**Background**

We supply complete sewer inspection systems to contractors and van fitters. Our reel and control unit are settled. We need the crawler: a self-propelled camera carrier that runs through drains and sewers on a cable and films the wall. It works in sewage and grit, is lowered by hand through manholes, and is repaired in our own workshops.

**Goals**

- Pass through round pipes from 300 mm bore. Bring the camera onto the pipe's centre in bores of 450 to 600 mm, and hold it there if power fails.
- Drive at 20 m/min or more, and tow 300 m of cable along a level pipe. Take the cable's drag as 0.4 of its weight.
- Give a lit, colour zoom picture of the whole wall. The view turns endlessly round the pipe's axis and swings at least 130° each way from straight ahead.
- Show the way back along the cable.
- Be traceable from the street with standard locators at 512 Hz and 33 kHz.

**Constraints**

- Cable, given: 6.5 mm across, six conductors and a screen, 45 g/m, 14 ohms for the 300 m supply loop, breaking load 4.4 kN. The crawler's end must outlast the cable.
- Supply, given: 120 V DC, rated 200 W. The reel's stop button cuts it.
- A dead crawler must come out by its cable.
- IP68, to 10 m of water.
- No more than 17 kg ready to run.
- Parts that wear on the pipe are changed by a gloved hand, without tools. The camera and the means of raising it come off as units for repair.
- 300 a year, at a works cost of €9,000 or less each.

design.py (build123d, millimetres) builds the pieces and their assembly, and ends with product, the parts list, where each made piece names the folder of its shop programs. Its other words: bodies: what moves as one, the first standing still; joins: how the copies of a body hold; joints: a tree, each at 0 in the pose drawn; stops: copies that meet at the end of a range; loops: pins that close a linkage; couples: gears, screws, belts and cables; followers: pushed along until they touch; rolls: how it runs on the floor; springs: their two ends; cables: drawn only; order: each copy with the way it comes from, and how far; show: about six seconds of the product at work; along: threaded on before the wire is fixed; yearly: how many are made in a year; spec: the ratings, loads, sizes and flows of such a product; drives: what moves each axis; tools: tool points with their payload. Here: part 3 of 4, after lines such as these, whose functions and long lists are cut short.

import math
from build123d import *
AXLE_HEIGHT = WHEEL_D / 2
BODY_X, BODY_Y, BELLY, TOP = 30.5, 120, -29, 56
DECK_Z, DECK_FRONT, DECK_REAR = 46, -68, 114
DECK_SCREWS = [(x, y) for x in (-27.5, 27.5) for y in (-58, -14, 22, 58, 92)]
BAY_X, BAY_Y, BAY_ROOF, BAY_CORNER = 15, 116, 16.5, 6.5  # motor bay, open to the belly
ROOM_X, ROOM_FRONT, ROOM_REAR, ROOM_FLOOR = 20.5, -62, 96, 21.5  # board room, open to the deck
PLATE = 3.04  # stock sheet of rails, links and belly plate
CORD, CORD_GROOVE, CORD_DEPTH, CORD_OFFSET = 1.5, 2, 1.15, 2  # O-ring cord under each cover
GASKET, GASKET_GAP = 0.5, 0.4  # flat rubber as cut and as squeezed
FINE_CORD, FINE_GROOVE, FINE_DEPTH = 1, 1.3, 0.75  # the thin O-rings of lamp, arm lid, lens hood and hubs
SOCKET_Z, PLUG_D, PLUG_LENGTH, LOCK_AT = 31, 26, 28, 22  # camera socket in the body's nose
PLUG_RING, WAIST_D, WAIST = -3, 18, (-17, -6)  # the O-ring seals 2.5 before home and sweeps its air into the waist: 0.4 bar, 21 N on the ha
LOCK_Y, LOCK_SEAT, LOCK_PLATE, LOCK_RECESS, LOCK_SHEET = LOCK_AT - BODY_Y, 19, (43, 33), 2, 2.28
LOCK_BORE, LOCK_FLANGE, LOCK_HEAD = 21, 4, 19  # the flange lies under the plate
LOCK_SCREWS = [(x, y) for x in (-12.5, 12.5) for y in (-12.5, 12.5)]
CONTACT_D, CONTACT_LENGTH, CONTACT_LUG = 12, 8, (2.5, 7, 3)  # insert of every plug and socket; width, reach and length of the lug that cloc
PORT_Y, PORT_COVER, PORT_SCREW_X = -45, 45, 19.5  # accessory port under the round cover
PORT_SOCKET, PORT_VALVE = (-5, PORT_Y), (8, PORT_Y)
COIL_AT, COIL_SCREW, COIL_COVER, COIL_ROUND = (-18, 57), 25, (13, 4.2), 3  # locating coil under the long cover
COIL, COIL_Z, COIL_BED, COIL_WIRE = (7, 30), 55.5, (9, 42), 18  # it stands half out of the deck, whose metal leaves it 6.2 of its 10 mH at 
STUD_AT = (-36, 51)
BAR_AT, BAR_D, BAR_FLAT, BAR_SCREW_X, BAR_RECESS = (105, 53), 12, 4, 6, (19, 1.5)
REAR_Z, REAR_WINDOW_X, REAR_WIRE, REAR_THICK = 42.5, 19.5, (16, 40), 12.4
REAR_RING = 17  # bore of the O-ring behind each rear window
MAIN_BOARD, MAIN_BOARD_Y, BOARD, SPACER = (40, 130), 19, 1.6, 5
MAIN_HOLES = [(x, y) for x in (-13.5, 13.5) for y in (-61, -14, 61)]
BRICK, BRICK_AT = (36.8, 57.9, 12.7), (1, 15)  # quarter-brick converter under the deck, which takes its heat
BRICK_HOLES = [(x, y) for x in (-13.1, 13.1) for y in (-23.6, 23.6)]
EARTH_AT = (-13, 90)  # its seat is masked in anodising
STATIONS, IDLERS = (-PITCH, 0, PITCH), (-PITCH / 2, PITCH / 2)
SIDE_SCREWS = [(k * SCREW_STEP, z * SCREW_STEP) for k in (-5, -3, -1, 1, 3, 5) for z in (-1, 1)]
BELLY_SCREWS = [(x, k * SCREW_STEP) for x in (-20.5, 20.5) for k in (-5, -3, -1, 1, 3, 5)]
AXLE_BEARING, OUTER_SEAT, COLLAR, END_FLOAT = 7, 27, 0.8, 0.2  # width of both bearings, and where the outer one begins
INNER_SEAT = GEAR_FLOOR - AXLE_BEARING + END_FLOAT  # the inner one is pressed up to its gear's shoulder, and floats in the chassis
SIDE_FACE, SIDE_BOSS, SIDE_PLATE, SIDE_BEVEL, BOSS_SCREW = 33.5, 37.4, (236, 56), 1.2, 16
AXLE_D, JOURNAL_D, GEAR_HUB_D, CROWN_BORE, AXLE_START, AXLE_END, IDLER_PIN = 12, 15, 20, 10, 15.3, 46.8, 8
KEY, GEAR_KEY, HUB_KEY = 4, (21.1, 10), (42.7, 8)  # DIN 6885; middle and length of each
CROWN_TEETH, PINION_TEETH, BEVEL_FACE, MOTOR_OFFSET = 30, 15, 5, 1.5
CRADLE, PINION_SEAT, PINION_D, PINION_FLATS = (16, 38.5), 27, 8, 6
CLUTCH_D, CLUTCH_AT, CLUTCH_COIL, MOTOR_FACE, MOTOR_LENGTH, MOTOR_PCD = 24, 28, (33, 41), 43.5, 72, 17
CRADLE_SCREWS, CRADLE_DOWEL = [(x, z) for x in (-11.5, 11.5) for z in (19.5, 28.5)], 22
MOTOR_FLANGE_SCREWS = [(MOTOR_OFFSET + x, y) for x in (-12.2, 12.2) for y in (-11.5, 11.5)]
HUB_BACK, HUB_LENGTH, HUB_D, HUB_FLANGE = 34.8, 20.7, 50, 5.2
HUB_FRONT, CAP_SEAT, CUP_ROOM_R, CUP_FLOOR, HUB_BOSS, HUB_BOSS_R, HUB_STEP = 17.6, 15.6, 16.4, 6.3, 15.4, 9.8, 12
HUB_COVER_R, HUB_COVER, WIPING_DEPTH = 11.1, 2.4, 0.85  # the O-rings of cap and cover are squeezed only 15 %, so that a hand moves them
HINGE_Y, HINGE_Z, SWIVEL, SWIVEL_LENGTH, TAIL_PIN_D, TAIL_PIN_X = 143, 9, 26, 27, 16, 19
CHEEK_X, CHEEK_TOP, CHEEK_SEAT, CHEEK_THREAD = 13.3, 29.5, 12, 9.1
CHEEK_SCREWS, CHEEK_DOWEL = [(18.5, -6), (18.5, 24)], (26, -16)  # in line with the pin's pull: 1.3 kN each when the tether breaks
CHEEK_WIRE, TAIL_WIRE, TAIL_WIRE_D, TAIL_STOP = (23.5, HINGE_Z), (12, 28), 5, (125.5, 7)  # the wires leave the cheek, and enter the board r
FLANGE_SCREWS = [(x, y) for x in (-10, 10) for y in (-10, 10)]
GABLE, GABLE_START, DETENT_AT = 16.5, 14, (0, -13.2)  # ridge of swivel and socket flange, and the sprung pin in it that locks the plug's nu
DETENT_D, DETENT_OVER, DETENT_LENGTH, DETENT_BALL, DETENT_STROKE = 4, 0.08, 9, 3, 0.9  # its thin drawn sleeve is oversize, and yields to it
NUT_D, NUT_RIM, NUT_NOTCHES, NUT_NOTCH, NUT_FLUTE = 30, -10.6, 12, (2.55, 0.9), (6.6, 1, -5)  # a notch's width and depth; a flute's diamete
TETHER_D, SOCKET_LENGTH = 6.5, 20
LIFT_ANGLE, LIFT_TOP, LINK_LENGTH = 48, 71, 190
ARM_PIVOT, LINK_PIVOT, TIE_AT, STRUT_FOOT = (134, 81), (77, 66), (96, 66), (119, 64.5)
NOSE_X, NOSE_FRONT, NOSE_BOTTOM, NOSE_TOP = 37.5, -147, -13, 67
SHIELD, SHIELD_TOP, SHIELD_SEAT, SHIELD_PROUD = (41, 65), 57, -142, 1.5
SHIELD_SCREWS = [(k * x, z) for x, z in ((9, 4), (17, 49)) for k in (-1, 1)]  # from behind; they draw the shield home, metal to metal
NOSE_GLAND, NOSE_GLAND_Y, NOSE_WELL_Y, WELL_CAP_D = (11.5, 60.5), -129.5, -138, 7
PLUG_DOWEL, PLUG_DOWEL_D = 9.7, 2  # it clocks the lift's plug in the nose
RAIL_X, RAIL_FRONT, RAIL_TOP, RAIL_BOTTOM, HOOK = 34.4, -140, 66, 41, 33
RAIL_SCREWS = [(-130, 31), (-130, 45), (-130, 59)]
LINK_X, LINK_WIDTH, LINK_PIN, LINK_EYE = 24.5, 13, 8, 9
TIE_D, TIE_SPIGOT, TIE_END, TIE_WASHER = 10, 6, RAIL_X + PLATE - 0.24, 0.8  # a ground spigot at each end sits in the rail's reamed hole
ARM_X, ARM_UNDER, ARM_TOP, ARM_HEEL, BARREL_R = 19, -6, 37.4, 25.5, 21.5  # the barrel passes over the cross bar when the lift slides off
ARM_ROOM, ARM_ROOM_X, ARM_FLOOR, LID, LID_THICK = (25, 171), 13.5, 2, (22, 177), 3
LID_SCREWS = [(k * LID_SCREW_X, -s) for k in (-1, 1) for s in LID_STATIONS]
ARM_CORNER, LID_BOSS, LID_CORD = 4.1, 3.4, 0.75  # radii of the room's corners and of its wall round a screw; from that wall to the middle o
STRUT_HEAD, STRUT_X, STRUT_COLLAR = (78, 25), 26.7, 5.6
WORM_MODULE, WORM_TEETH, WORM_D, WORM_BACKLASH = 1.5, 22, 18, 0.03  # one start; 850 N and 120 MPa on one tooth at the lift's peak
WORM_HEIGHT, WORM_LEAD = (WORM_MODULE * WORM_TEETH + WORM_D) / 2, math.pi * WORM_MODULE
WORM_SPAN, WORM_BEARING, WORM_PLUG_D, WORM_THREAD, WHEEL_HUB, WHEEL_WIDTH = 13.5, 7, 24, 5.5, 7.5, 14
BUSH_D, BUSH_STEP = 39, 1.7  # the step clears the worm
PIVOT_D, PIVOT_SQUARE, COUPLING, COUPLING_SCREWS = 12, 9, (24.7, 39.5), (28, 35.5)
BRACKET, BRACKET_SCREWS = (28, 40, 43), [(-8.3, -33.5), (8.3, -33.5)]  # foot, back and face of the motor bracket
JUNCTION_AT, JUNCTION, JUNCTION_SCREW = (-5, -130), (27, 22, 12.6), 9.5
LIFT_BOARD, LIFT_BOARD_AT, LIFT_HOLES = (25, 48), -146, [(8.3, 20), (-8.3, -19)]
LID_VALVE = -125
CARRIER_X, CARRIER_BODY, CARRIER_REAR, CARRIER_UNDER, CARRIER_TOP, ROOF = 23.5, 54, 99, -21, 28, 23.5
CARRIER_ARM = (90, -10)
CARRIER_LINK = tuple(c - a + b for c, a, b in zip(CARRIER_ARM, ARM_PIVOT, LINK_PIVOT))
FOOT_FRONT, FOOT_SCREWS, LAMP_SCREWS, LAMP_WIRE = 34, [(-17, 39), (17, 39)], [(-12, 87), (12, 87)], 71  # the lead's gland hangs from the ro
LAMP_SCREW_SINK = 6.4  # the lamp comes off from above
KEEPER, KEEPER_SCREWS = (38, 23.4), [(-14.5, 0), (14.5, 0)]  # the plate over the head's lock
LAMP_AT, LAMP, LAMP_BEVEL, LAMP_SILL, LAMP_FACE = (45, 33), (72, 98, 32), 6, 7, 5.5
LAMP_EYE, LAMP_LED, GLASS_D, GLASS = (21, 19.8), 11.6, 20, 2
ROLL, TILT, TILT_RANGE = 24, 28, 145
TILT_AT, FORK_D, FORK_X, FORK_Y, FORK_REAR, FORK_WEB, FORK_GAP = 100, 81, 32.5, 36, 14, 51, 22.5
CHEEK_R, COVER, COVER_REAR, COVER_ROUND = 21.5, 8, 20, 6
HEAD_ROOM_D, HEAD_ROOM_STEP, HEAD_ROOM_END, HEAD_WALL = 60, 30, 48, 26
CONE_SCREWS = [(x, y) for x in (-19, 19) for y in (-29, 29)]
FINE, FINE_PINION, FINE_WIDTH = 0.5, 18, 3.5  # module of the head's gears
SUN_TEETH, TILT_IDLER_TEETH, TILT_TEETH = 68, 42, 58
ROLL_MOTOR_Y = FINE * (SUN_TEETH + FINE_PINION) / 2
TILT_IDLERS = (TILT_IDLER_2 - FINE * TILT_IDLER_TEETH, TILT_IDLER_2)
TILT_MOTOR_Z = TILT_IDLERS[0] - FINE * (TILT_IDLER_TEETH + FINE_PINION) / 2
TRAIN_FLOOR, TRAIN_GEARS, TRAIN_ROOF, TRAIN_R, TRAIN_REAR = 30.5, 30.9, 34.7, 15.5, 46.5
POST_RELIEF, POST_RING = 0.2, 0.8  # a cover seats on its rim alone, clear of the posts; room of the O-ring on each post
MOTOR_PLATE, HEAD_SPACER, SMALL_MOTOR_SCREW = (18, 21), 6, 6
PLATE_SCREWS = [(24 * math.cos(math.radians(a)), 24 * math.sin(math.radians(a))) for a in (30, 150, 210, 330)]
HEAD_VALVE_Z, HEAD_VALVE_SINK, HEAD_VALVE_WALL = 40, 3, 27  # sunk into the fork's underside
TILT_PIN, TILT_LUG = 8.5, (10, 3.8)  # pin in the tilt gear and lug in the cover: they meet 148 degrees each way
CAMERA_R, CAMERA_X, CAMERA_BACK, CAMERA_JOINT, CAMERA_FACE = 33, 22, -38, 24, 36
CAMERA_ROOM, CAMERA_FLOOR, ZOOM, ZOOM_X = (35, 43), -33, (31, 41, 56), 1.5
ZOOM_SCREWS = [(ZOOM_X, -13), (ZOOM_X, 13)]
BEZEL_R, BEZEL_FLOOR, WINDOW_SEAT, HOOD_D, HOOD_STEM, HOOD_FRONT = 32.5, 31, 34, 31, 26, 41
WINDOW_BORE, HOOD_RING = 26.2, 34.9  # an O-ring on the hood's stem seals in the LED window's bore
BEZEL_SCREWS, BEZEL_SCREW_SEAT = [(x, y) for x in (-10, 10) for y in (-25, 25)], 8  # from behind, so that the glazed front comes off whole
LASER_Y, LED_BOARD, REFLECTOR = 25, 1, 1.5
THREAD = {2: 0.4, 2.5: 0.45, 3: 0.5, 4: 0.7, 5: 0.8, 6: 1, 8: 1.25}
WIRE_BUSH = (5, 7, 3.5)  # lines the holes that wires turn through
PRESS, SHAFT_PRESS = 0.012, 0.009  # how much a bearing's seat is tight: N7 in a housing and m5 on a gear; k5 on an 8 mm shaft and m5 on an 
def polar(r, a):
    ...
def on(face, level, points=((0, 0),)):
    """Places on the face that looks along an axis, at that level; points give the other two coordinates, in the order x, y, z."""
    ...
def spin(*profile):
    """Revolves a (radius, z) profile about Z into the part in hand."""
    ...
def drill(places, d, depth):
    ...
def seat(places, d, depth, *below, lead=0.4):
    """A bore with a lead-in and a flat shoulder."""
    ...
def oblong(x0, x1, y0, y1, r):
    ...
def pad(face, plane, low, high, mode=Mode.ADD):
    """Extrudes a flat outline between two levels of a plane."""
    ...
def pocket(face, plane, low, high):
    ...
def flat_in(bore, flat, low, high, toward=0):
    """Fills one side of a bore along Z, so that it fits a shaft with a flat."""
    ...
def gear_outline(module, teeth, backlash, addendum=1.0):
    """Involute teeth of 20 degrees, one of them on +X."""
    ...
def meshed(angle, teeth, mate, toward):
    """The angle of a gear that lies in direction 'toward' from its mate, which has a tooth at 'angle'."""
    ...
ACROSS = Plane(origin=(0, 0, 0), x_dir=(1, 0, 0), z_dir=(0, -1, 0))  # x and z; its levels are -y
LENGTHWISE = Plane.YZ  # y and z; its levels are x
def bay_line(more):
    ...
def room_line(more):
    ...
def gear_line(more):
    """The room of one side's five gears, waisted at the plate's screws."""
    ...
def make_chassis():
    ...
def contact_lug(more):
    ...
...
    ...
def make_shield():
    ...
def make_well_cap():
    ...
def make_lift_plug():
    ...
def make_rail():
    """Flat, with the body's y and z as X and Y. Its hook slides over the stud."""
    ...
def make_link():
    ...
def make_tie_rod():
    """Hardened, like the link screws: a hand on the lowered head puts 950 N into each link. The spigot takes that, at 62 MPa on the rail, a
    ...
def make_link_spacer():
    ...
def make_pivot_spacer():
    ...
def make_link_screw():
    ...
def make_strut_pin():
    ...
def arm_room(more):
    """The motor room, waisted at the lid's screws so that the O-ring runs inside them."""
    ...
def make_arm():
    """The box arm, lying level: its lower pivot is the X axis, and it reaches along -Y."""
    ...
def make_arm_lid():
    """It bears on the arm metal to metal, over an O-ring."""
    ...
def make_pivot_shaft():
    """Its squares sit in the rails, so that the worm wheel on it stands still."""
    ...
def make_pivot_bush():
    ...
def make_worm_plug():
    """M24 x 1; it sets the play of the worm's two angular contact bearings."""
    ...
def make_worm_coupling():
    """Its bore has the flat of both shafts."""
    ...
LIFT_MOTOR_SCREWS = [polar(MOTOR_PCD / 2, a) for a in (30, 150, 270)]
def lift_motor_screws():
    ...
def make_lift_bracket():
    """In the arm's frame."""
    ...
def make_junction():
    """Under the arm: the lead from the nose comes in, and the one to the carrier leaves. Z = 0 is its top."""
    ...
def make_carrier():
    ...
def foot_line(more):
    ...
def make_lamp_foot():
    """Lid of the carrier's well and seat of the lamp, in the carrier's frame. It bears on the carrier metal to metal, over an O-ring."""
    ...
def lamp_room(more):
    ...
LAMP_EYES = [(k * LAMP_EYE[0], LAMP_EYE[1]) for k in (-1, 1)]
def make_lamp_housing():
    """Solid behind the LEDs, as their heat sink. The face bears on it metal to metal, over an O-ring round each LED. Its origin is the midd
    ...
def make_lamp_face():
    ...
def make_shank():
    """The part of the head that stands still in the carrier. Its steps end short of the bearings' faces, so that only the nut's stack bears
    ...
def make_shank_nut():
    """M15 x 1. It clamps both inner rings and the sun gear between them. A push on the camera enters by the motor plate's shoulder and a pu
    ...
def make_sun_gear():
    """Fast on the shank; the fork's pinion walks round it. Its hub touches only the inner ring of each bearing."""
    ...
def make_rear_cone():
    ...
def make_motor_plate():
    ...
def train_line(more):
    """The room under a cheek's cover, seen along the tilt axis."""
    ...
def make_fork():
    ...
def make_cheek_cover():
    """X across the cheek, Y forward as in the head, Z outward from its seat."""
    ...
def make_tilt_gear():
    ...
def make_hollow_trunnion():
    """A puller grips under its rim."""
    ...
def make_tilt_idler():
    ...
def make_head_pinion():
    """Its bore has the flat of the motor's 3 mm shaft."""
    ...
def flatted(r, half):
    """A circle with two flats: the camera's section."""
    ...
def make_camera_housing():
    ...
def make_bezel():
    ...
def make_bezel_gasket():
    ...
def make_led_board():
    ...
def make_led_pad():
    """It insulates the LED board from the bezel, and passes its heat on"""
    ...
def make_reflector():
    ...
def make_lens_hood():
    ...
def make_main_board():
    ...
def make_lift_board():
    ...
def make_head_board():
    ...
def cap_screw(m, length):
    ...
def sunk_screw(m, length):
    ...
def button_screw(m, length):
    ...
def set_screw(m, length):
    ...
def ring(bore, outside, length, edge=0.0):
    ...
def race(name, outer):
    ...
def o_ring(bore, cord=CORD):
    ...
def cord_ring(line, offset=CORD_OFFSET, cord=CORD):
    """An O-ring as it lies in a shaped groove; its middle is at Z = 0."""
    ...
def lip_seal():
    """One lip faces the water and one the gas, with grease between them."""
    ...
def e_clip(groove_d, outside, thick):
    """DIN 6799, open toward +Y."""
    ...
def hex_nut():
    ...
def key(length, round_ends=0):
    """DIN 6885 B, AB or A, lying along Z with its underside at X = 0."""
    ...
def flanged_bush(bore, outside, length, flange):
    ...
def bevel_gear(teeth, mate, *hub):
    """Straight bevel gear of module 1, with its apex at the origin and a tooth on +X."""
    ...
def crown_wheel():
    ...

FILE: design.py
def bevel_pinion():
    """In one with its shaft, whose two flats enter the clutch."""
    r, end = (PINION_D + SHAFT_PRESS) / 2, CLUTCH_COIL[0] - 0.7
    with BuildPart() as gear:
        add(bevel_gear(PINION_TEETH, CROWN_TEETH, (5.6, CRADLE[0]), (r, CRADLE[0]), (r, end - 0.4), (r - 0.4, end)))
        for k in (-1, 1):
            pocket(oblong(-r, r, *sorted((k * PINION_FLATS / 2, k * PINION_D)), 0), Plane.XY, PINION_SEAT + 0.2, end)
    return gear.part


def worm_wheel():
    """Its throat wraps the worm; the hollow of its flanks is left out"""
    twist, low = math.degrees(WHEEL_WIDTH / WORM_D / (WORM_TEETH / 2)), -WHEEL_WIDTH / 2
    teeth = gear_outline(WORM_MODULE, WORM_TEETH, WORM_BACKLASH, addendum=1.3)
    with BuildPart() as wheel:
        add(Solid.extrude_linear_with_rotation(teeth.moved(Pos(0, 0, low) * Rot(0, 0, -twist / 2)), (0, 0, low), (0, 0, WHEEL_WIDTH), twist))
        Torus(WORM_HEIGHT, WORM_D / 2 - WORM_MODULE, rotation=(0, 0, 180 / WORM_TEETH), mode=Mode.SUBTRACT)
        spin((0, -WHEEL_HUB), (12, -WHEEL_HUB), (12, WHEEL_HUB), (0, WHEEL_HUB))
        seat(on("+Z", WHEEL_HUB), PIVOT_D + 0.02, 2 * WHEEL_HUB)
        pocket(oblong(0, PIVOT_D / 2 + 1.8, -KEY / 2, KEY / 2, 0), Plane.XY, -WHEEL_HUB, WHEEL_HUB)  # DIN 6885
    return wheel.part


def worm():
    """Right-handed, with a lead of 4.8 degrees: it holds the lift when the power is off."""
    root, tip, flare = WORM_D / 2 - 1.25 * WORM_MODULE, WORM_D / 2 + WORM_MODULE, math.tan(math.radians(20))
    narrow = WORM_LEAD / 4 - 1.25 * WORM_MODULE * flare + WORM_BACKLASH
    wide, r, journal, end = narrow + (tip + 0.2 - root) * flare, 4 + SHAFT_PRESS / 2, WORM_SPAN + WORM_BEARING, COUPLING[0] + 6.3
    start = math.radians((LIFT_ANGLE - 90) % (360 / WORM_TEETH)) * (WORM_HEIGHT - WORM_D / 2) - 3.75 * WORM_LEAD
    section = Face(Wire.make_polygon([(root, 0, start - narrow), (tip + 0.2, 0, start - wide), (tip + 0.2, 0, start + wide), (root, 0, start + narrow)]))
    turn = Solid.sweep(section, Wire([Edge.make_helix(WORM_LEAD, WORM_LEAD, WORM_D / 2, center=(0, 0, start))]), is_frenet=True)
    with BuildPart() as shaft:
        spin((0, -journal), (3.6, -journal), (r, 0.4 - journal), (r, -WORM_SPAN), (5.6, -WORM_SPAN), (5.6, -10), (tip, -8.5), (tip, 8.5), (5.6, 10), (5.6, WORM_SPAN), (r, WORM_SPAN),
             (r, journal), (3, journal + 1), (3, end - 0.4), (2.6, end), (0, end))
        for k in range(6):
            add(turn.moved(Pos(0, 0, k * WORM_LEAD)), mode=Mode.SUBTRACT)
        pocket(oblong(-4, 4, 2.5, 4, 0), Plane.XY, COUPLING[0] - 0.2, end)
    return shaft.part


def clutch_field():
    return ring(12, CLUTCH_D, CLUTCH_COIL[1] - CLUTCH_COIL[0], 0.3)


def clutch_hub():
    r, bore, face, end = CLUTCH_D / 2 - 0.3, PINION_D / 2 + 0.02, CLUTCH_COIL[0] - 0.2, CLUTCH_COIL[1] - 0.5
    with BuildPart() as hub:
        spin((bore, PINION_SEAT + 0.3), (6, PINION_SEAT + 0.3), (6, CLUTCH_AT), (r, CLUTCH_AT), (r, face), (5.8, face), (5.8, end), (3.02, end), (3.02, face - 0.3), (bore, face - 0.3))
        for a in (90, 270):
            flat_in(2 * bore, PINION_FLATS / 2 + 0.02, PINION_SEAT + 0.3, face - 0.3, a)
        flat_in(6.04, 2.52, face - 0.3, end)
    return hub.part


def gearmotor(pilot, shaft, screws, *steps):
    """The case, down from its face at Z = 0 in steps (diameter, length)."""
    profile, z = [], 0
    for d, length in steps:
        profile += [(d / 2, z), (d / 2, z - length)]
        z -= length
    with BuildPart() as case:
        spin((0, pilot[1]), (pilot[0] / 2, pilot[1]), (pilot[0] / 2, 0), *profile, (0, z))
        drill(on("+Z", pilot[1]), shaft + 0.05, pilot[1] + 8)
        drill(on("+Z", 0, screws), 2, 4.5)
    return case.part


def motor_shaft(d, length, flat=0.0):
    with BuildPart() as shaft:
        spin((0, -7.9), (d / 2, -7.9), (d / 2, length - 0.3), (d / 2 - 0.3, length), (0, length))
        if flat:
            pocket(oblong(flat, d, -d, d, 0), Plane.XY, 2.8, length)
    return shaft.part


def contacts(pins, earth=False):
    """Six-way insert, clocked by its lug; Z = 0 is the mating face. In its middle stands a key, or an earth contact that meets first."""
    places = [polar(3.4, a) for a in range(0, 360, 60)]
    with BuildPart() as insert:
        spin((0, -CONTACT_LENGTH), (CONTACT_D / 2, -CONTACT_LENGTH), (CONTACT_D / 2, 0), (0, 0))
        pad(contact_lug(0), Plane.XY, -CONTACT_LUG[2], 0)
        if pins:
            with Locations(*places):
                Cylinder(0.5, 3.5, align=(Align.CENTER, Align.CENTER, Align.MIN))
            if earth:
                Cylinder(0.5, 4.5, align=(Align.CENTER, Align.CENTER, Align.MIN))
            else:
                pad(oblong(-0.6, 0.6, -0.6, 1.6, 0), Plane.XY, 0, 4)
        else:
            seat(on("+Z", 0, places + [(0, 0)] * earth), 1.05, 5, lead=0.3)
            if not earth:
                pocket(oblong(-0.7, 0.7, -0.7, 1.7, 0), Plane.XY, -4.5, 0)
    return insert.part


def gland():
    with BuildPart() as part:
        with BuildSketch():
            RegularPolygon(5.5, 6, major_radius=False)
        extrude(amount=9)
        spin((0, -5), (4, -5), (4, 9), (4.3, 9), (4.3, 10.5), (3.3, 12), (0, 12))
        Hole(2.3)
    return part.part


def fill_valve():
    with BuildPart() as part:
        spin((0, -5), (2.5, -5), (2.5, 0), (4, 0), (4, 2.3), (3.5, 2.8), (0, 2.8))
        slot(2.8, 1, 1)
    return part.part


def bend_guard():
    with BuildPart() as guard:
        spin((5.5, 0), (8, 0), (8, 12), (4.7, 55), (3.3, 55), (3.3, 10.2), (5.2, 10.2), (6.1, 5.2), (6.1, 4), (5.5, 4))
    return guard.part


def converter():
    """Its base plate is at Z = 0, and its case hangs below."""
    with BuildPart() as case:
        pad(oblong(-BRICK[0] / 2, BRICK[0] / 2, -BRICK[1] / 2, BRICK[1] / 2, 2), Plane.XY, -BRICK[2], 0)
        drill(on("+Z", 0, BRICK_HOLES), 3.3, BRICK[2])
    return case.part


def strut_eye():
    with Locations(Rot(0, 90, 0)):
        Cylinder(4.3, 4)
        Cylinder(2.1, 12, mode=Mode.SUBTRACT)


def strut_tube():
    """Down from its eye at the origin."""
    with BuildPart() as tube:
        spin((1.53, -63), (4.5, -63), (5, -62.5), (5, -9), (4, -8), (2, -8), (2, -3), (0, -3), (0, -10), (1.53, -10))
        strut_eye()
    return tube.part


def strut_rod():
    with BuildPart() as rod:
        spin((0, 3), (1.5, 3), (1.5, 61), (0, 61))
        strut_eye()
    return rod.part


def locating_coil():
    return ring(0, *COIL, 0.5)


def ball_plunger():
    """Its ball stands fully out, at Z = 0 and above."""
    r, ball = (DETENT_D + DETENT_OVER) / 2, DETENT_BALL / 2
    with BuildPart() as plunger:
        spin((0, -DETENT_LENGTH), (r - 0.3, -DETENT_LENGTH), (r, 0.3 - DETENT_LENGTH), (r, -0.3), (r - 0.3, 0), (0, 0))
        with Locations((0, 0, DETENT_STROKE - ball)):
            Sphere(ball)
    return plunger.part


def lamp_module():
    """Power LED on its round metal-core board, under a collimator; it shines along +Z."""
    with BuildPart() as module:
        spin((0, 0), (10, 0), (10, 1.6), (4, 1.6), (4, 3), (9.9, 10), (9.9, LAMP_LED), (0, LAMP_LED))
    return module.part


def zoom_block():
    width, height, length = ZOOM
    with BuildPart() as block:
        pad(oblong(ZOOM_X - width / 2, ZOOM_X + width / 2, -height / 2, height / 2, 6.5), Plane.XY, CAMERA_FLOOR, CAMERA_FLOOR + length)
        spin((0, CAMERA_FLOOR + length), (11, CAMERA_FLOOR + length), (11, 36), (9, 36), (8, 35), (0, 36))
        drill(on("-Z", CAMERA_FLOOR, ZOOM_SCREWS), 2, 4)
    return block.part


def led_window():
    with BuildPart() as pane:
        pad(flatted(BEZEL_R - 2.5, CAMERA_X - 1.8), Plane.XY, 0, GLASS)
        seat(on("+Z", GLASS), WINDOW_BORE, GLASS, lead=0.3)
    return pane.part


def slip_ring_rotor():
    with BuildPart() as rotor:
        spin((0, -6), (2.5, -6), (2.5, 29), (0, 29))
    return rotor.part


def slip_ring_case():
    with BuildPart() as case:
        spin((0, -14), (6, -14), (6, 6), (2.53, 6), (2.53, -6.1), (0, -6.1))
    return case.part


# ---------------------------------------------------------------- places
BODY = Pos(0, 0, AXLE_HEIGHT)
SIDES = [BODY * Rot(0, 0, a) * LENGTHWISE.location for a in (0, 180)]  # left, right
AXLES = [side * Pos(x, 0, 0) for side in SIDES for x in STATIONS]
HUBS = [place * Pos(0, 0, HUB_BACK) for place in AXLES]
IDLER_PLACES = [side * Pos(x, 0, 0) for side in SIDES for x in IDLERS]
DRIVES = [side * Pos(0, 0, MOTOR_OFFSET) * Rot(0, 90, 0) for side in SIDES]
DRIVE_MOTORS = [place * Pos(0, 0, MOTOR_FACE) * Rot(180, 0, 0) for place in DRIVES]
ENDS, MIDDLES = (0, 2, 3, 5), (1, 4)
FLAT = ACROSS.location  # for a flat piece that lies across the body, its thickness toward -Y
SWIVEL_AT = BODY * Pos(0, HINGE_Y, HINGE_Z) * Rot(-90, 0, 0)
SOCKET_AT = SWIVEL_AT * Pos(0, 0, SWIVEL_LENGTH)
TETHER_AT = SOCKET_AT * Pos(0, 0, SOCKET_LENGTH)
LIFT_PLUG_AT = BODY * Pos(0, -BODY_Y, SOCKET_Z) * Rot(90, 0, 0)
ARM = BODY * Pos(0, *ARM_PIVOT) * Rot(-LIFT_ANGLE, 0, 0)
PIVOT = BODY * Pos(0, *ARM_PIVOT) * LENGTHWISE.location
WORM = ARM * Pos(0, 0, WORM_HEIGHT) * Rot(90, 0, 0)
LIFT_MOTOR = WORM * Pos(0, 0, BRACKET[2]) * Rot(0, 180, 0)

JUNCTION_PLACE = ARM * Pos(*JUNCTION_AT, ARM_UNDER)
CARRIER = Pos((ARM * Pos(0, -LINK_LENGTH, 0)).position) * Pos(0, -CARRIER_ARM[0], -CARRIER_ARM[1])
LAMP_PLACE = CARRIER * Pos(0, *LAMP_AT)
SHANK = CARRIER * Rot(90, 0, 0)
FORK = SHANK * Rot(0, 0, -ROLL)
CAMERA = FORK * Pos(0, 0, TILT_AT) * Rot(-TILT, 0, 0)
CHEEKS = [FORK * Rot(0, 0, a) * LENGTHWISE.location for a in (0, 180)]  # gear side, wire side
TRUNNION = CHEEKS[0] * Pos(0, TILT_AT, 0) * Rot(0, 0, -TILT)
ROLL_MOTOR = FORK * Pos(0, ROLL_MOTOR_Y, MOTOR_PLATE[1]) * Rot(180, 0, 0)
TILT_MOTOR = CHEEKS[0] * Pos(0, TILT_MOTOR_Z, HEAD_WALL)
HEAD_BOARD = FORK * Pos(0, 0, MOTOR_PLATE[1] + HEAD_SPACER)
CONVERTER = BODY * Pos(*BRICK_AT, DECK_Z)
MAIN_BOARD_PLACE = BODY * Pos(0, MAIN_BOARD_Y, ROOM_FLOOR + SPACER)
LIFT_BOARD_PLACE = ARM * Pos(0, LIFT_BOARD_AT, ARM_FLOOR + SPACER)
ROLL_PINION_ANGLE, TRAIN_ANGLES = meshed(0, SUN_TEETH, FINE_PINION, 90), [-TILT]
for driver, driven in ((TILT_TEETH, TILT_IDLER_TEETH), (TILT_IDLER_TEETH, TILT_IDLER_TEETH), (TILT_IDLER_TEETH, FINE_PINION)):
    TRAIN_ANGLES.append(meshed(TRAIN_ANGLES[-1], driver, driven, -90))


def both(frame, level, points):
    """Places on the +X and the -X face."""
    return [frame * p for p in on("+X", level, points) + on("-X", -level, points)]


def strut_ends(x):
    return (BODY * Pos(x, *STRUT_FOOT)).position, (ARM * Pos(x, -STRUT_HEAD[0], STRUT_HEAD[1])).position


STRUTS = [[Plane(end, x_dir=(1, 0, 0), z_dir=ends[1] - ends[0]).location for end in ends] for ends in map(strut_ends, (STRUT_X, -STRUT_X))]
STRUT_PINS = both(ARM, ARM_X, [(-STRUT_HEAD[0], STRUT_HEAD[1])]) + [p * Rot(180, 0, 0) for p in both(BODY, RAIL_X, [STRUT_FOOT])]
LINKS = [BODY * Pos(x, *LINK_PIVOT) * LENGTHWISE.location * Rot(0, 0, 180 - LIFT_ANGLE) for x in (LINK_X, -LINK_X - PLATE)]
MATED = [LIFT_PLUG_AT * Pos(0, 0, -PLUG_LENGTH), SHANK * Pos(0, 0, -PLUG_LENGTH), TETHER_AT * Pos(0, 0, CONTACT_LENGTH - SOCKET_LENGTH + 0.2)]  # faces of the three plugs
GLANDS = [BODY * on("+Y", NOSE_GLAND_Y, [NOSE_GLAND])[0], *(JUNCTION_PLACE * on(face, k * JUNCTION[1] / 2, [(0, -JUNCTION[2] / 2 - 0.3)])[0] for k, face in ((1, "+Y"), (-1, "-Y"))),
          CARRIER * on("-Z", ROOF, [(0, LAMP_WIRE)])[0]]
LOCKS = [BODY * Pos(0, LOCK_Y, SOCKET_Z + LOCK_SEAT), CARRIER * Pos(0, LOCK_AT, LOCK_SEAT)]
KEEPER_PLACE = LOCKS[1] * Pos(0, 0, LOCK_FLANGE)
WIRE_BUSHES = [SWIVEL_AT * Pos(0, 0, 4.3), JUNCTION_PLACE * on("-Z", -CORD_DEPTH)[0], CARRIER * Pos(0, LAMP_WIRE, LAMP_AT[1] - 2), BODY * on("-Y", HINGE_Y - 3.5, [CHEEK_WIRE])[0]]
SQUEEZE = (GASKET - GASKET_GAP) / 2
CORD_MIDDLE = CORD_DEPTH / 2


def copies(piece, places, frame=Location()):
    return [frame * place * piece for place in places]


def within(frames, places):
    return [frame * place for frame in frames for place in places]


def up(z):
    return [Pos(0, 0, z)]


if __name__ == "__main__":
    assembly = Compound(children=[
        BODY * make_chassis(),  # Chassis-1
        BODY * make_deck(),  # Deck-1
        BODY * Pos(0, 0, DECK_Z - CORD_MIDDLE) * cord_ring(room_line),  # Deck seal-1
        *copies(cap_screw(3, 10), on("+Z", TOP - 5, DECK_SCREWS), BODY),  # Deck screw
        BODY * Pos(0, 0, BELLY) * make_belly_plate(),  # Belly plate-1
        BODY * Pos(0, 0, BELLY + PLATE + CORD_MIDDLE) * cord_ring(bay_line),  # Belly seal-1
        *copies(sunk_screw(3, 8), on("-Z", BELLY, BELLY_SCREWS), BODY),  # Belly screw
        *copies(make_side_plate(), SIDES),  # Side plate
        *copies(cord_ring(gear_line), within(SIDES, up(BODY_X - CORD_MIDDLE))),  # Side seal
        *copies(sunk_screw(3, 8), within(SIDES, on("+Z", SIDE_FACE, SIDE_SCREWS))),  # Side screw
        *copies(sunk_screw(2, 4), within(SIDES, boss_screws())),  # Boss screw
        *copies(make_end_axle(), [AXLES[k] for k in ENDS]),  # End axle
        *copies(make_middle_axle(), [AXLES[k] for k in MIDDLES]),  # Middle axle
        *copies(race("6804", True), within(AXLES, up(INNER_SEAT))),  # Inner bearing cup
        *copies(race("6804", False), within(AXLES, up(INNER_SEAT))),  # Inner bearing cone
        *copies(race("6902", True), within(AXLES, up(OUTER_SEAT))),  # Outer bearing cup
        *copies(race("6902", False), within(AXLES, up(OUTER_SEAT))),  # Outer bearing cone
        *copies(lip_seal(), within(AXLES, up(SIDE_BOSS - 3))),  # Lip seal
        *copies(make_axle_gear(), AXLES),  # Axle gear
        *copies(key(GEAR_KEY[1], 2), within(AXLES, [Pos(AXLE_D / 2 - 2.5, 0, GEAR_KEY[0])])),  # Gear key
        *copies(make_idler(), IDLER_PLACES),  # Idler
        *copies(make_idler_bush(), IDLER_PLACES),  # Idler bush
        *copies(ring(0, IDLER_PIN, 16, 0.5), within(IDLER_PLACES, up(BAY_X + 1))),  # Idler pin
        *copies(crown_wheel(), within(SIDES, up(MOTOR_OFFSET))),  # Crown wheel
        *copies(e_clip(8, 16, 1), within(SIDES, up(6.5))),  # Crown clip
        *copies(bevel_pinion(), DRIVES),  # Bevel pinion
        *copies(race("30/8", True), within(DRIVES, up(CRADLE[0]))),  # Pinion bearing cup
        *copies(race("30/8", False), within(DRIVES, up(CRADLE[0]))),  # Pinion bearing cone
        *copies(clutch_hub(), DRIVES),  # Clutch hub
        *copies(clutch_field(), within(DRIVES, up(CLUTCH_COIL[0]))),  # Clutch coil
        *copies(make_motor_cradle(), DRIVES),  # Motor cradle
        *copies(sunk_screw(3, 10), within(DRIVES, on("+Y", ROOM_FLOOR, [(MOTOR_OFFSET + x, z) for x, z in CRADLE_SCREWS]))),  # Cradle screw
        *copies(ring(0, 4, 8, 0.4), within(DRIVES, on("+Y", BAY_ROOF - 4, [(MOTOR_OFFSET, CRADLE_DOWEL)]))),  # Cradle dowel
        *copies(make_motor_flange(), DRIVES),  # Motor flange
        *copies(cap_screw(2.5, 10), within(DRIVES, on("+Z", MOTOR_FACE, MOTOR_FLANGE_SCREWS))),  # Flange screw
        *copies(gearmotor((10, 2), 6, motor_screws(), (26, 30), (25, MOTOR_LENGTH - 33), (16, 3)), DRIVE_MOTORS),  # Drive motor
        *copies(motor_shaft(6, 10.8, 2.5), DRIVE_MOTORS),  # Drive motor shaft
        *copies(sunk_screw(2, 6), within(DRIVES, on("-Z", CLUTCH_COIL[1], motor_screws()))),  # Drive motor screw
        MAIN_BOARD_PLACE * make_main_board(),  # Main board-1
        *copies(ring(2.7, 5, SPACER), on("+Z", -SPACER, MAIN_HOLES), MAIN_BOARD_PLACE),  # Main spacer
        *copies(button_screw(2.5, 12), on("+Z", BOARD, MAIN_HOLES), MAIN_BOARD_PLACE),  # Main board screw
        CONVERTER * converter(),  # Converter-1
        *copies(button_screw(3, 16), on("-Z", -BRICK[2], BRICK_HOLES), CONVERTER),  # Converter screw
        BODY * Pos(*EARTH_AT, ROOM_FLOOR) * ring(2.7, 6, 0.8),  # Earth tag-1
        BODY * Pos(*EARTH_AT, ROOM_FLOOR + 0.8) * button_screw(2.5, 5),  # Earth screw-1
        BODY * Pos(0, LOCK_Y, TOP - LOCK_RECESS) * make_lock_plate(),  # Lock plate-1
        *copies(sunk_screw(2.5, 6), on("+Z", TOP - LOCK_RECESS + LOCK_SHEET, LOCK_SCREWS), BODY * Pos(0, LOCK_Y)),  # Lock plate screw
        *copies(make_camera_lock(), LOCKS),  # Camera lock
        *copies(o_ring(18.5), within(LOCKS, up(2))),  # Lock O-ring
        KEEPER_PLACE * make_lock_keeper(),  # Lock keeper-1
        *copies(sunk_screw(2.5, 6), on("+Z", LOCK_SHEET, KEEPER_SCREWS), KEEPER_PLACE),  # Keeper screw
        BODY * Pos(0, PORT_Y, TOP) * make_port_cover(),  # Port cover-1
        BODY * Pos(0, PORT_Y, TOP - CORD_MIDDLE) * o_ring(29.5),  # Port seal-1
        *copies(button_screw(3, 8), on("+Z", TOP + 2.5, [(k * PORT_SCREW_X, PORT_Y) for k in (-1, 1)]), BODY),  # Port screw
        BODY * Pos(*COIL_AT, TOP) * make_coil_cover(),  # Coil cover-1
        BODY * Pos(*COIL_AT, COIL_Z) * Rot(90, 0, 0) * Pos(0, 0, -COIL[1] / 2) * locating_coil(),  # Locating coil-1
        *copies(sunk_screw(2.5, 8), on("+Z", TOP + COIL_COVER[1], [(0, k * COIL_SCREW) for k in (-1, 1)]), BODY * Pos(*COIL_AT)),  # Coil screw
        *copies(make_stud(), both(BODY, BODY_X, [STUD_AT])),  # Stud
        BODY * Pos(0, *BAR_AT) * LENGTHWISE.location * make_cross_bar(),  # Cross bar-1
        *copies(cap_screw(3, 14), on("+Z", BAR_AT[1] + 2.2, [(k * BAR_SCREW_X, BAR_AT[0]) for k in (-1, 1)]), BODY),  # Bar screw
        BODY * make_rear_block(),  # Rear block-1
        *copies(o_ring(REAR_RING), on("+Y", BODY_Y + CORD_MIDDLE, [(k * REAR_WINDOW_X, REAR_Z) for k in (-1, 1)]), BODY),  # Rear O-ring
        BODY * on("+Y", BODY_Y + 7, [(0, REAR_Z)])[0] * cap_screw(4, 12),  # Rear screw-1
        BODY * on("+Y", BODY_Y + 1.6, [(REAR_WINDOW_X, REAR_Z)])[0] * ring(0, 16, 8, 0.3),  # Rear camera-1
        BODY * on("+Y", BODY_Y + 5.6, [(-REAR_WINDOW_X, REAR_Z)])[0] * ring(0, 16, 4, 0.3),  # Rear light-1
        *copies(ring(0, GLASS_D, GLASS, 0.3), [*within([BODY], on("+Y", BODY_Y + 9.6, [(k * REAR_WINDOW_X, REAR_Z) for k in (-1, 1)])), *within([LAMP_PLACE], on("-Y", GLASS + 0.8, LAMP_EYES))]),  # Window
        *copies(contacts(False), [*(p * Pos(0, 0, -0.2) for p in MATED[:2]), BODY * Pos(*PORT_SOCKET, TOP)]),  # Contact socket
        *copies(contacts(True), [p * Rot(0, 180, 0) for p in MATED[:2]]),  # Contact plug
        MATED[2] * Pos(0, 0, -0.2) * contacts(True, earth=True),  # Tether pins-1
        MATED[2] * Rot(0, 180, 0) * contacts(False, earth=True),  # Tether contacts-1
        *copies(fill_valve(), [BODY * Pos(*PORT_VALVE, TOP - 3), ARM * Pos(0, LID_VALVE, ARM_TOP + LID_THICK), FORK * on("-Y", HEAD_VALVE_SINK - FORK_Y, [(0, HEAD_VALVE_Z)])[0]]),  # Fill valve

        BODY * make_left_cheek(),  # Left cheek-1
        BODY * make_right_cheek(),  # Right cheek-1
        BODY * on("+Y", BODY_Y + CORD_MIDDLE, [CHEEK_WIRE])[0] * o_ring(9),  # Cheek O-ring-1
        *copies(ring(0, 4, 8, 0.4), on("+Y", BODY_Y - 4, [(k * CHEEK_DOWEL[0], CHEEK_DOWEL[1]) for k in (1, -1)]), BODY),  # Cheek dowel
        *copies(cap_screw(4, 20), on("+Y", BODY_Y + CHEEK_SEAT, [(k * x, z) for k in (1, -1) for x, z in CHEEK_SCREWS]), BODY),  # Cheek screw
        BODY * on("+X", -18, [TAIL_STOP])[0] * ring(0, 4, 36, 0.4),  # Tail stop-1
        SWIVEL_AT * make_swivel(),  # Swivel-1
        SWIVEL_AT * Rot(0, 90, 0) * make_tail_pin(),  # Tail pin-1
        *copies(o_ring(13.5), [SWIVEL_AT * on("+X", 16)[0], SOCKET_AT * Pos(0, 0, -CORD_MIDDLE), TETHER_AT * Pos(0, 0, -2)]),  # Tail O-ring
        SWIVEL_AT * on("-X", -16)[0] * o_ring(11.5),  # Journal O-ring-1
        SOCKET_AT * make_tether_socket(),  # Tether socket-1
        *copies(cap_screw(2.5, 8), on("+Z", 3, FLANGE_SCREWS), SOCKET_AT),  # Socket screw
        TETHER_AT * Pos(*DETENT_AT, NUT_RIM - 0.2) * ball_plunger(),  # Nut detent-1
        TETHER_AT * make_tether_plug(),  # Tether plug-1
        TETHER_AT * make_plug_nut(),  # Plug nut-1
        TETHER_AT * Pos(0, 0, 46) * bend_guard(),  # Bend guard-1

        *copies(make_hub(), HUBS),  # Hub
        *copies(key(HUB_KEY[1], 1), within(AXLES, [Pos(AXLE_D / 2 - 2.5, 0, HUB_KEY[0])])),  # Hub key
        *copies(sunk_screw(5, 12), within(HUBS, up(HUB_BOSS))),  # Hub screw
        *copies(o_ring(47.5), within(HUBS, up(2.8))),  # Hub O-ring
        *copies(make_lock_pin(), within(HUBS, PIN_PLACES)),  # Lock pin
        *copies(make_lock_spring(), within(HUBS, PIN_PLACES)),  # Lock spring
        *copies(make_release_cup(), HUBS),  # Release cup
        *copies(ring(25.82, 27.5, 1.2), within(HUBS, up(17.55))),  # Cup wiper
        *copies(make_hub_cap(), HUBS),  # Hub cap
        *copies(o_ring(37, FINE_CORD), within(HUBS, up(HUB_FRONT - FINE_GROOVE / 2))),  # Cap O-ring
        *copies(make_hub_cover(), HUBS),  # Hub cover
        *copies(o_ring(20.5, FINE_CORD), within(HUBS, up(HUB_LENGTH - HUB_COVER / 2))),  # Hub cover O-ring
        *copies(make_wheel_core(), [HUBS[k] for k in ENDS]),  # Wheel core
        *copies(make_tyre(), [HUBS[k] for k in ENDS]),  # Tyre
        *copies(make_middle_core(), [HUBS[k] for k in MIDDLES]),  # Middle core
        *copies(make_middle_tyre(), [HUBS[k] for k in MIDDLES]),  # Middle tyre

        BODY * make_nose(),  # Nose-1
        BODY * make_shield(),  # Shield-1
        BODY * FLAT * Pos(0, 0, CORD_MIDDLE - SHIELD_SEAT) * cord_ring(nose_room),  # Shield seal-1
        *copies(cap_screw(2.5, 20), on("+Y", -BODY_Y - 5.4, SHIELD_SCREWS), BODY),  # Shield screw
        BODY * Pos(NOSE_GLAND[0], NOSE_WELL_Y, NOSE_TOP) * make_well_cap(),  # Well cap-1
        LIFT_PLUG_AT * make_lift_plug(),  # Lift plug-1
        LIFT_PLUG_AT * Pos(0, -PLUG_DOWEL, -3) * ring(0, PLUG_DOWEL_D, 6, 0.2),  # Plug dowel-1
        *copies(o_ring(23.5), within([LIFT_PLUG_AT, SHANK], up(PLUG_RING))),  # Plug O-ring
        *copies(gland(), GLANDS),  # Gland
        *copies(make_rail(), [Pos(x, 0, 0) * LENGTHWISE.location for x in (RAIL_X, -RAIL_X - PLATE)], BODY),  # Rail
        *copies(button_screw(3, 10), both(BODY, RAIL_X + PLATE, RAIL_SCREWS)),  # Rail screw
        *copies(ring(4.3, 9, TIE_WASHER), both(BODY, RAIL_X + PLATE, [LINK_PIVOT, TIE_AT])),  # Tie washer
        *copies(button_screw(4, 10), both(BODY, RAIL_X + PLATE + TIE_WASHER, [LINK_PIVOT, TIE_AT])),  # Tie screw
        *copies(button_screw(5, 10), both(BODY, RAIL_X + PLATE, [BAR_AT])),  # Lift screw
        *copies(make_tie_rod(), [Pos(0, *p) * LENGTHWISE.location for p in (LINK_PIVOT, TIE_AT)], BODY),  # Tie rod
        *copies(make_link(), LINKS),  # Link
        *copies(flanged_bush(LINK_PIN, LINK_EYE, 4, 12), both(BODY, LINK_X - 1, [LINK_PIVOT]) + both(CARRIER, LINK_X - 1, [CARRIER_LINK])),  # Link bush
        *copies(make_link_spacer(), both(BODY, LINK_X + PLATE + 0.1, [LINK_PIVOT])),  # Link spacer
        *copies(make_link_screw(), both(CARRIER, CARRIER_X, [CARRIER_LINK])),  # Link screw
        ARM * make_arm(),  # Arm-1
        ARM * Pos(0, 0, ARM_TOP) * make_arm_lid(),  # Arm lid-1
        ARM * Pos(0, 0, ARM_TOP + FINE_DEPTH / 2) * cord_ring(arm_room, LID_CORD, FINE_CORD),  # Lid seal-1
        *copies(sunk_screw(2, 8), on("+Z", ARM_TOP + LID_THICK, LID_SCREWS), ARM),  # Lid screw
        PIVOT * make_pivot_shaft(),  # Pivot shaft-1
        PIVOT * Pos(PIVOT_D / 2 - 2.5, 0, 0) * key(2 * WHEEL_HUB),  # Pivot key-1
        PIVOT * worm_wheel(),  # Worm wheel-1
        *copies(make_pivot_bush(), both(ARM, WHEEL_HUB + 0.1, [(0, 0)])),  # Pivot bush
        *copies(o_ring(BUSH_D - 2.5), both(ARM, WHEEL_HUB + 7.1, [(0, 0)])),  # Bush O-ring
        *copies(o_ring(9.5), both(BODY, 15, [ARM_PIVOT])),  # Shaft O-ring
        *copies(make_pivot_spacer(), both(BODY, ARM_X + 0.1, [ARM_PIVOT])),  # Pivot spacer
        *copies(ring(5.3, 15, 1.2), both(BODY, RAIL_X + PLATE, [ARM_PIVOT])),  # Pivot washer
        *copies(button_screw(5, 10), both(BODY, RAIL_X + PLATE + 1.2, [ARM_PIVOT])),  # Pivot screw
        WORM * worm(),  # Worm-1
        *copies(race("708", True), up(WORM_SPAN) + up(-WORM_SPAN - WORM_BEARING), WORM),  # Worm bearing cup
        *copies(race("708", False), up(WORM_SPAN) + up(-WORM_SPAN - WORM_BEARING), WORM),  # Worm bearing cone
        ARM * on("+Y", ARM_HEEL, [(0, WORM_HEIGHT)])[0] * make_worm_plug(),  # Worm plug-1
        WORM * make_worm_coupling(),  # Worm coupling-1
        *copies(set_screw(3, 3), on("+Y", 5.5, [(0, z) for z in COUPLING_SCREWS]), WORM),  # Coupling screw
        ARM * make_lift_bracket(),  # Lift bracket-1
        *copies(cap_screw(2.5, 8), on("+Z", ARM_FLOOR + 4, BRACKET_SCREWS), ARM),  # Bracket screw
        LIFT_MOTOR * gearmotor((10, 2), 6, LIFT_MOTOR_SCREWS, (21.8, 36), (21.8, 32), (19, 7)),  # Lift motor-1
        LIFT_MOTOR * Rot(0, 0, 90) * motor_shaft(6, 11.5, 2.5),  # Lift motor shaft-1
        *copies(sunk_screw(2, 6), on("+Y", -BRACKET[1], lift_motor_screws()), ARM),  # Lift motor screw
        LIFT_BOARD_PLACE * make_lift_board(),  # Lift board-1
        *copies(ring(2.7, 5, SPACER), on("+Z", -SPACER, LIFT_HOLES), LIFT_BOARD_PLACE),  # Lift spacer
        *copies(button_screw(2.5, 10), on("+Z", BOARD, LIFT_HOLES), LIFT_BOARD_PLACE),  # Lift board screw
        JUNCTION_PLACE * make_junction(),  # Junction-1
        JUNCTION_PLACE * Pos(0, 0, -CORD_MIDDLE) * o_ring(9),  # Junction O-ring-1
        *copies(cap_screw(2.5, 12), on("-Z", -8, [(k * JUNCTION_SCREW, 0) for k in (-1, 1)]), JUNCTION_PLACE),  # Junction screw
        *copies(ring(WIRE_BUSH[0], WIRE_BUSH[1] - 0.04, WIRE_BUSH[2], 0.3), WIRE_BUSHES),  # Wire bush
        *copies(make_strut_pin(), STRUT_PINS),  # Strut pin
        *copies(e_clip(3.2, 7, 0.6), within(STRUT_PINS, up(STRUT_COLLAR + 4.25))),  # Strut clip
        *copies(hex_nut(), both(BODY, RAIL_X + PLATE, [STRUT_FOOT])),  # Strut nut
        *copies(strut_rod(), [ends[0] for ends in STRUTS]),  # Strut rod
        *copies(strut_tube(), [ends[1] for ends in STRUTS]),  # Strut tube
        *copies(ring(8.04, 10, 10, 0.3), both(ARM, ARM_X - 10, [(-LINK_LENGTH, 0)])),  # Arm bush
        CARRIER * on("+X", -22.5, [CARRIER_ARM])[0] * ring(0, 8, 45, 0.5),  # Carrier pin-1
        CARRIER * make_carrier(),  # Carrier-1
        CARRIER * make_lamp_foot(),  # Lamp foot-1
        CARRIER * Pos(0, 0, CARRIER_TOP + CORD_MIDDLE) * cord_ring(foot_line),  # Foot seal-1
        *copies(sunk_screw(3, 10), on("+Z", LAMP_AT[1], FOOT_SCREWS), CARRIER),  # Foot screw
        *copies(cap_screw(4, 35), on("+Z", LAMP_AT[1] + LAMP[2] - LAMP_SCREW_SINK, LAMP_SCREWS), CARRIER),  # Lamp screw
        LAMP_PLACE * make_lamp_housing(),  # Lamp housing-1
        LAMP_PLACE * Pos(0, 0, CORD_MIDDLE) * cord_ring(lamp_room),  # Lamp seal-1
        LAMP_PLACE * make_lamp_face(),  # Lamp face-1
        *copies(o_ring(20.5, FINE_CORD), on("-Y", LAMP_FACE + FINE_DEPTH / 2, LAMP_EYES), LAMP_PLACE),  # Eye O-ring
        LAMP_PLACE * on("-Y", 0, [(0, LAMP_EYE[1])])[0] * sunk_screw(4, 12),  # Face screw-1
        *copies(lamp_module(), on("-Y", LAMP_FACE + LAMP_LED, LAMP_EYES), LAMP_PLACE),  # Lamp LED

        SHANK * make_shank(),  # Shank-1
        SHANK * Pos(0, 0, 4.3) * o_ring(19.5),  # Shank O-ring-1
        FORK * make_sun_gear(),  # Sun gear-1
        SHANK * make_shank_nut(),  # Shank nut-1
        SHANK * slip_ring_case(),  # Slip ring-1
        FORK * slip_ring_rotor(),  # Slip ring rotor-1
        FORK * Pos(0, 0, 6.2) * race("6804", True),  # Rear bearing cup-1
        SHANK * Pos(0, 0, 6.2) * race("6804", False),  # Rear bearing cone-1
        FORK * Pos(0, 0, MOTOR_PLATE[0]) * race("6802", True),  # Front bearing cup-1
        SHANK * Pos(0, 0, MOTOR_PLATE[0]) * race("6802", False),  # Front bearing cone-1
        FORK * make_rear_cone(),  # Rear cone-1
        FORK * Pos(0, 0, FORK_REAR + 1.9) * o_ring(57.5),  # Cone O-ring-1
        *copies(sunk_screw(3, 10), on("-Z", 10, CONE_SCREWS), FORK),  # Cone screw
        FORK * make_motor_plate(),  # Motor plate-1
        HEAD_BOARD * make_head_board(),  # Head board-1
        *copies(ring(2.7, 5, HEAD_SPACER), on("+Z", -HEAD_SPACER, PLATE_SCREWS), HEAD_BOARD),  # Head spacer
        *copies(button_screw(2.5, 16), on("+Z", BOARD, PLATE_SCREWS), HEAD_BOARD),  # Head board screw
        *copies(gearmotor((6, 1.5), 3, [(k * SMALL_MOTOR_SCREW, 0) for k in (-1, 1)], (16, 12), (15.4, 14)), [ROLL_MOTOR, TILT_MOTOR]),  # Head motor
        *copies(motor_shaft(3, 8.5, 1), [ROLL_MOTOR * Rot(0, 0, -ROLL_PINION_ANGLE), TILT_MOTOR * Rot(0, 0, TRAIN_ANGLES[3])]),  # Head motor shaft
        *copies(make_head_pinion(), [FORK * Pos(0, ROLL_MOTOR_Y, 13.5) * Rot(0, 0, ROLL_PINION_ANGLE), CHEEKS[0] * Pos(0, TILT_MOTOR_Z, TRAIN_GEARS) * Rot(0, 0, TRAIN_ANGLES[3])]),  # Head pinion
        *copies(sunk_screw(2, 6), on("-Z", MOTOR_PLATE[0], [(k * SMALL_MOTOR_SCREW, ROLL_MOTOR_Y) for k in (-1, 1)]), FORK),  # Roll motor screw
        *copies(sunk_screw(2, 8), on("+X", TRAIN_FLOOR, [(k * SMALL_MOTOR_SCREW, TILT_MOTOR_Z) for k in (-1, 1)]), FORK),  # Tilt motor screw
        FORK * make_fork(),  # Fork-1

        *copies(make_cheek_cover(), within(CHEEKS, up(FORK_X))),  # Cheek cover
        *copies(cord_ring(train_line), within(CHEEKS, up(FORK_X - CORD_MIDDLE))),  # Cheek seal
        *copies(sunk_screw(2.5, 10), within(CHEEKS, on("+Z", FORK_X + COVER - 1, [(0, y) for y in TILT_IDLERS]))),  # Cover screw
        *copies(o_ring(3, 1), within(CHEEKS, on("+Z", TRAIN_ROOF + POST_RING / 2, [(0, y) for y in TILT_IDLERS]))),  # Cover O-ring
        *copies(make_tilt_idler(), [Pos(0, y, TRAIN_GEARS) * Rot(0, 0, a) for y, a in zip(TILT_IDLERS, TRAIN_ANGLES[2:0:-1])], CHEEKS[0]),  # Tilt idler
        TRUNNION * make_tilt_gear(),  # Tilt gear-1
        TRUNNION * Pos(0, -TILT_PIN, TRAIN_GEARS) * ring(0, 3, 6, 0.3),  # Tilt pin-1
        *copies(o_ring(7.5), both(CAMERA, FORK_GAP + 1.3, [(0, 0)])),  # Trunnion O-ring
        CHEEKS[1] * Pos(0, TILT_AT, 0) * make_hollow_trunnion(),  # Hollow trunnion-1
        *copies(race("6800", True), both(CAMERA, TRAIN_FLOOR - 5, [(0, 0)])),  # Tilt bearing cup
        *copies(race("6800", False), both(CAMERA, TRAIN_FLOOR - 5, [(0, 0)])),  # Tilt bearing cone
        CAMERA * make_camera_housing(),  # Camera housing-1
        CAMERA * zoom_block(),  # Zoom block-1
        *copies(sunk_screw(2, 8), on("-Z", CAMERA_BACK, ZOOM_SCREWS), CAMERA),  # Zoom screw
        CAMERA * make_bezel(),  # Bezel-1
        CAMERA * Pos(0, 0, CAMERA_JOINT - SQUEEZE) * make_bezel_gasket(),  # Bezel gasket-1
        *copies(cap_screw(2, 20), on("-Z", BEZEL_SCREW_SEAT, BEZEL_SCREWS), CAMERA),  # Bezel screw
        CAMERA * Pos(0, 0, BEZEL_FLOOR) * make_led_pad(),  # LED pad-1
        CAMERA * Pos(0, 0, BEZEL_FLOOR + GASKET) * make_led_board(),  # LED board-1
        CAMERA * Pos(0, 0, BEZEL_FLOOR + GASKET + LED_BOARD) * make_reflector(),  # Reflector-1
        *copies(ring(0, 4, 7.5, 0.3), on("+Z", 26.3, [(0, k * LASER_Y) for k in (-1, 1)]), CAMERA),  # Laser
        CAMERA * Pos(0, 0, WINDOW_SEAT) * led_window(),  # LED window-1
        CAMERA * make_lens_hood(),  # Lens hood-1
        CAMERA * Pos(0, 0, HOOD_RING) * o_ring(24.5, FINE_CORD),  # Hood O-ring-1
        CAMERA * Pos(0, 0, HOOD_FRONT - 3) * ring(0, 27, GLASS, 0.3),  # Lens glass-1
    ])


# ---------------------------------------------------------------- the product
def some(name, *numbers):
    """Copies by number; two numbers with ... between them are a run."""
    return [f"{name}-{n}" for n in (range(numbers[0], numbers[2] + 1) if ... in numbers else numbers or (1,))]


def one(*names):
    return [f"{name}-1" for name in names]


def nth(n, *names):
    return [f"{name}-{n}" for name in names]


def spot(place, *offset):
    return [round(v, 3) for v in (place * Pos(*(offset or (0, 0, 0)))).position]


def way(place, *direction):
    return [round(v, 6) for v in (place * Pos(*direction)).position - place.position]


def put(copies_, direction=None, travel=25, **more):
    return {"put": copies_, **({"from": list(direction), "travel": travel} if direction else {}), **more}


def group(name, *steps):
    return {"group": name, "steps": list(steps)}


def hinge(name, on_, place, axis, moves=None, **more):
    return {"name": name, "type": "hinge", "on": on_, "moves": moves or name, "at": spot(place), "axis": list(axis), **more}


def tapped(points, m, z0, z1):
    return [{"male": False, "d": m, "pitch": THREAD[m], "from": [x, y, z0], "to": [x, y, z1]} for x, y in points]


def thread(male, d, pitch, start, end):
    return {"male": male, "d": d, "pitch": pitch, "from": list(start), "to": list(end)}


ALLOY, STEEL, RUBBER, ACETAL = "aluminium 6061-T6", "stainless steel 303", "rubber NBR", "acetal (POM)"
MADE = [
    (ALLOY, "anodised aluminium", "Chassis, Deck, Motor cradle, Motor flange, Port cover, Rear block, Left cheek, Right cheek, Wheel core, Middle core, Nose, Shield, Well cap, Arm, Arm lid, Lift bracket, Junction, "
                                  "Carrier, Lamp foot, Lamp housing, Motor plate, Fork, Cheek cover, Camera housing"),
    (ALLOY, "black anodised aluminium", "Lens hood"),
    (STEEL, "stainless steel", "Side plate, Camera lock, Stud, Cross bar, Swivel, Tail pin, Tether socket, Tether plug, Plug nut, Hub, Release cup, Hub cap, "
                               "Hub cover, Lift plug, Link spacer, Pivot spacer, Pivot shaft, Worm plug, Lamp face, Shank, Shank nut, Rear cone, "
                               "Tilt gear, Hollow trunnion, Bezel"),
    ("stainless steel 304", "stainless steel", "Belly plate, Lock plate, Lock keeper, Rail, Link, Lock spring"),
    ("stainless steel 420", "stainless steel", "End axle, Middle axle, Tie rod, Link screw, Strut pin"),
    ("alloy steel 42CrMo4", "steel", "Worm coupling"),
    ("case-hardening steel 16MnCr5", "steel", "Axle gear, Idler"),
    ("phosphor bronze", "bronze", "Idler bush, Lock pin"),
    ("brass C360", "brass", "Sun gear, Head pinion, Tilt idler"),
    (ACETAL, "black plastic", "Coil cover, Pivot bush"),
    (ACETAL, "white plastic", "Reflector"),
    ("silicone", "black rubber", "LED pad"),
    (RUBBER, "black rubber", "Bezel gasket"),
    ("rubber NR", "black rubber", "Tyre, Middle tyre"),
    ("FR4", "green plastic", "Main board, Lift board, Head board"),
    ("FR4", "white plastic", "LED board"),
]
STANDARD = {
    "ISO4762 M2.5x8": "Socket screw, Bracket screw", "ISO4762 M2.5x10": "Flange screw", "ISO4762 M2.5x12": "Junction screw", "ISO4762 M2.5x20": "Shield screw", "ISO4762 M3x10": "Deck screw", "ISO4762 M3x14": "Bar screw",
    "ISO4762 M4x20": "Cheek screw", "ISO4762 M4x12": "Rear screw", "ISO10642 M2x6": "Drive motor screw, Lift motor screw, Roll motor screw", "ISO10642 M2x8": "Lid screw, Tilt motor screw",
    "ISO4762 M2x20": "Bezel screw", "ISO10642 M2.5x6": "Lock plate screw, Keeper screw", "ISO10642 M2.5x8": "Coil screw", "ISO10642 M2.5x10": "Cover screw", "ISO10642 M3x8": "Belly screw, Side screw",
    "ISO10642 M3x10": "Foot screw, Cone screw, Cradle screw", "ISO10642 M4x12": "Face screw", "ISO4762 M4x35": "Lamp screw", "ISO10642 M5x12": "Hub screw", "ISO7380 M2.5x10": "Lift board screw",
    "ISO7380 M2.5x12": "Main board screw", "ISO7380 M2.5x16": "Head board screw", "ISO7380 M3x8": "Port screw", "ISO7380 M3x10": "Rail screw", "ISO7380 M4x10": "Tie screw", "ISO7380 M5x10": "Lift screw, Pivot screw",
    "ISO7380 M2.5x5": "Earth screw", "ISO7380 M3x16": "Converter screw", "ISO2338 3x6": "Tilt pin", "ISO2338 2x6": "Plug dowel", "ISO2338 4x8": "Cradle dowel, Cheek dowel", "ISO7089 M4": "Tie washer", "ISO10642 M2x4": "Boss screw",
    "ISO4026 M3x3": "Coupling screw", "ISO4032 M4": "Strut nut", "DIN6799 8": "Crown clip", "DIN6799 3.2": "Strut clip", "ISO2338 8x16": "Idler pin", "ISO2338 8x45": "Carrier pin",
    "ISO2338 4x36": "Tail stop", "BEARING 6800": "Tilt bearing cup, Tilt bearing cone", "BEARING 6902": "Outer bearing cup, Outer bearing cone",
    "BEARING 6804": "Inner bearing cup, Inner bearing cone, Rear bearing cup, Rear bearing cone", "BEARING 6802": "Front bearing cup, Front bearing cone",
}
O_RINGS = {"Port seal": "29.5x1.5", "Tail O-ring": "13.5x1.5", "Hub O-ring": "47.5x1.5", "Journal O-ring": "11.5x1.5", "Cheek O-ring": "9x1.5", "Plug O-ring": "23.5x1.5", "Shaft O-ring": "9.5x1.5", "Junction O-ring": "9x1.5",
           "Lock O-ring": "18.5x1.5", "Shank O-ring": "19.5x1.5", "Cone O-ring": "57.5x1.5", "Bush O-ring": "36.5x1.5", "Trunnion O-ring": "7.5x1.5", "Cover O-ring": "3x1",
           "Hood O-ring": "24.5x1", "Eye O-ring": "20.5x1", "Cap O-ring": "37x1", "Hub cover O-ring": "20.5x1", "Rear O-ring": "17x1.5"}
DRIVE_MOTOR = "DC motor 26 mm, 36 V 30 W, with planetary gearhead 70:1 and encoder"
LIFT_GEARMOTOR = "DC motor 22 mm, 36 V 12 W, with planetary gearhead 150:1 and encoder"
HEAD_MOTOR = "DC motor 16 mm, 12 V 1 W, with gearhead 350:1, slip clutch and output encoder"
CLUTCH, STRUT, SLIP_RING = "bearing-mounted electromagnetic tooth clutch 24 mm, 4 N m, 36 V 3 W, open without power", "gas strut 3/10, 100 N, 30 mm stroke, with eyes", "capsule slip ring 12 mm, 6 gold contacts, 2 A"
WORM_SET = "of a matched worm gear set, module 1.5, 22 to 1"
PINION_BEARING, THRUST_BEARING = "double-row angular contact ball bearing 30/8, 8 x 22 x 11", "angular contact ball bearing 708 A, 8 x 22 x 7"
UNITS = {  # what it is, material, finish, grams
    "Worm": (f"hardened and ground worm shaft {WORM_SET}", "steel", "steel", 51), "Worm wheel": (f"throated CuSn12Ni wheel {WORM_SET}", "phosphor bronze", "bronze", 90),
    "Pinion bearing cup": (PINION_BEARING, "steel", "steel", 13), "Pinion bearing cone": (PINION_BEARING, "steel", "steel", 7),
    "Worm bearing cup": (THRUST_BEARING, "steel", "steel", 8), "Worm bearing cone": (THRUST_BEARING, "steel", "steel", 4),
    "Tether pins": ("pin insert 12 mm, 6 contacts and leading earth, 250 V 5 A", "PBT-GF30", "black plastic", 2),
    "Tether contacts": ("touch-proof socket insert 12 mm, 6 contacts and leading earth, 250 V 5 A", "PBT-GF30", "black plastic", 2),
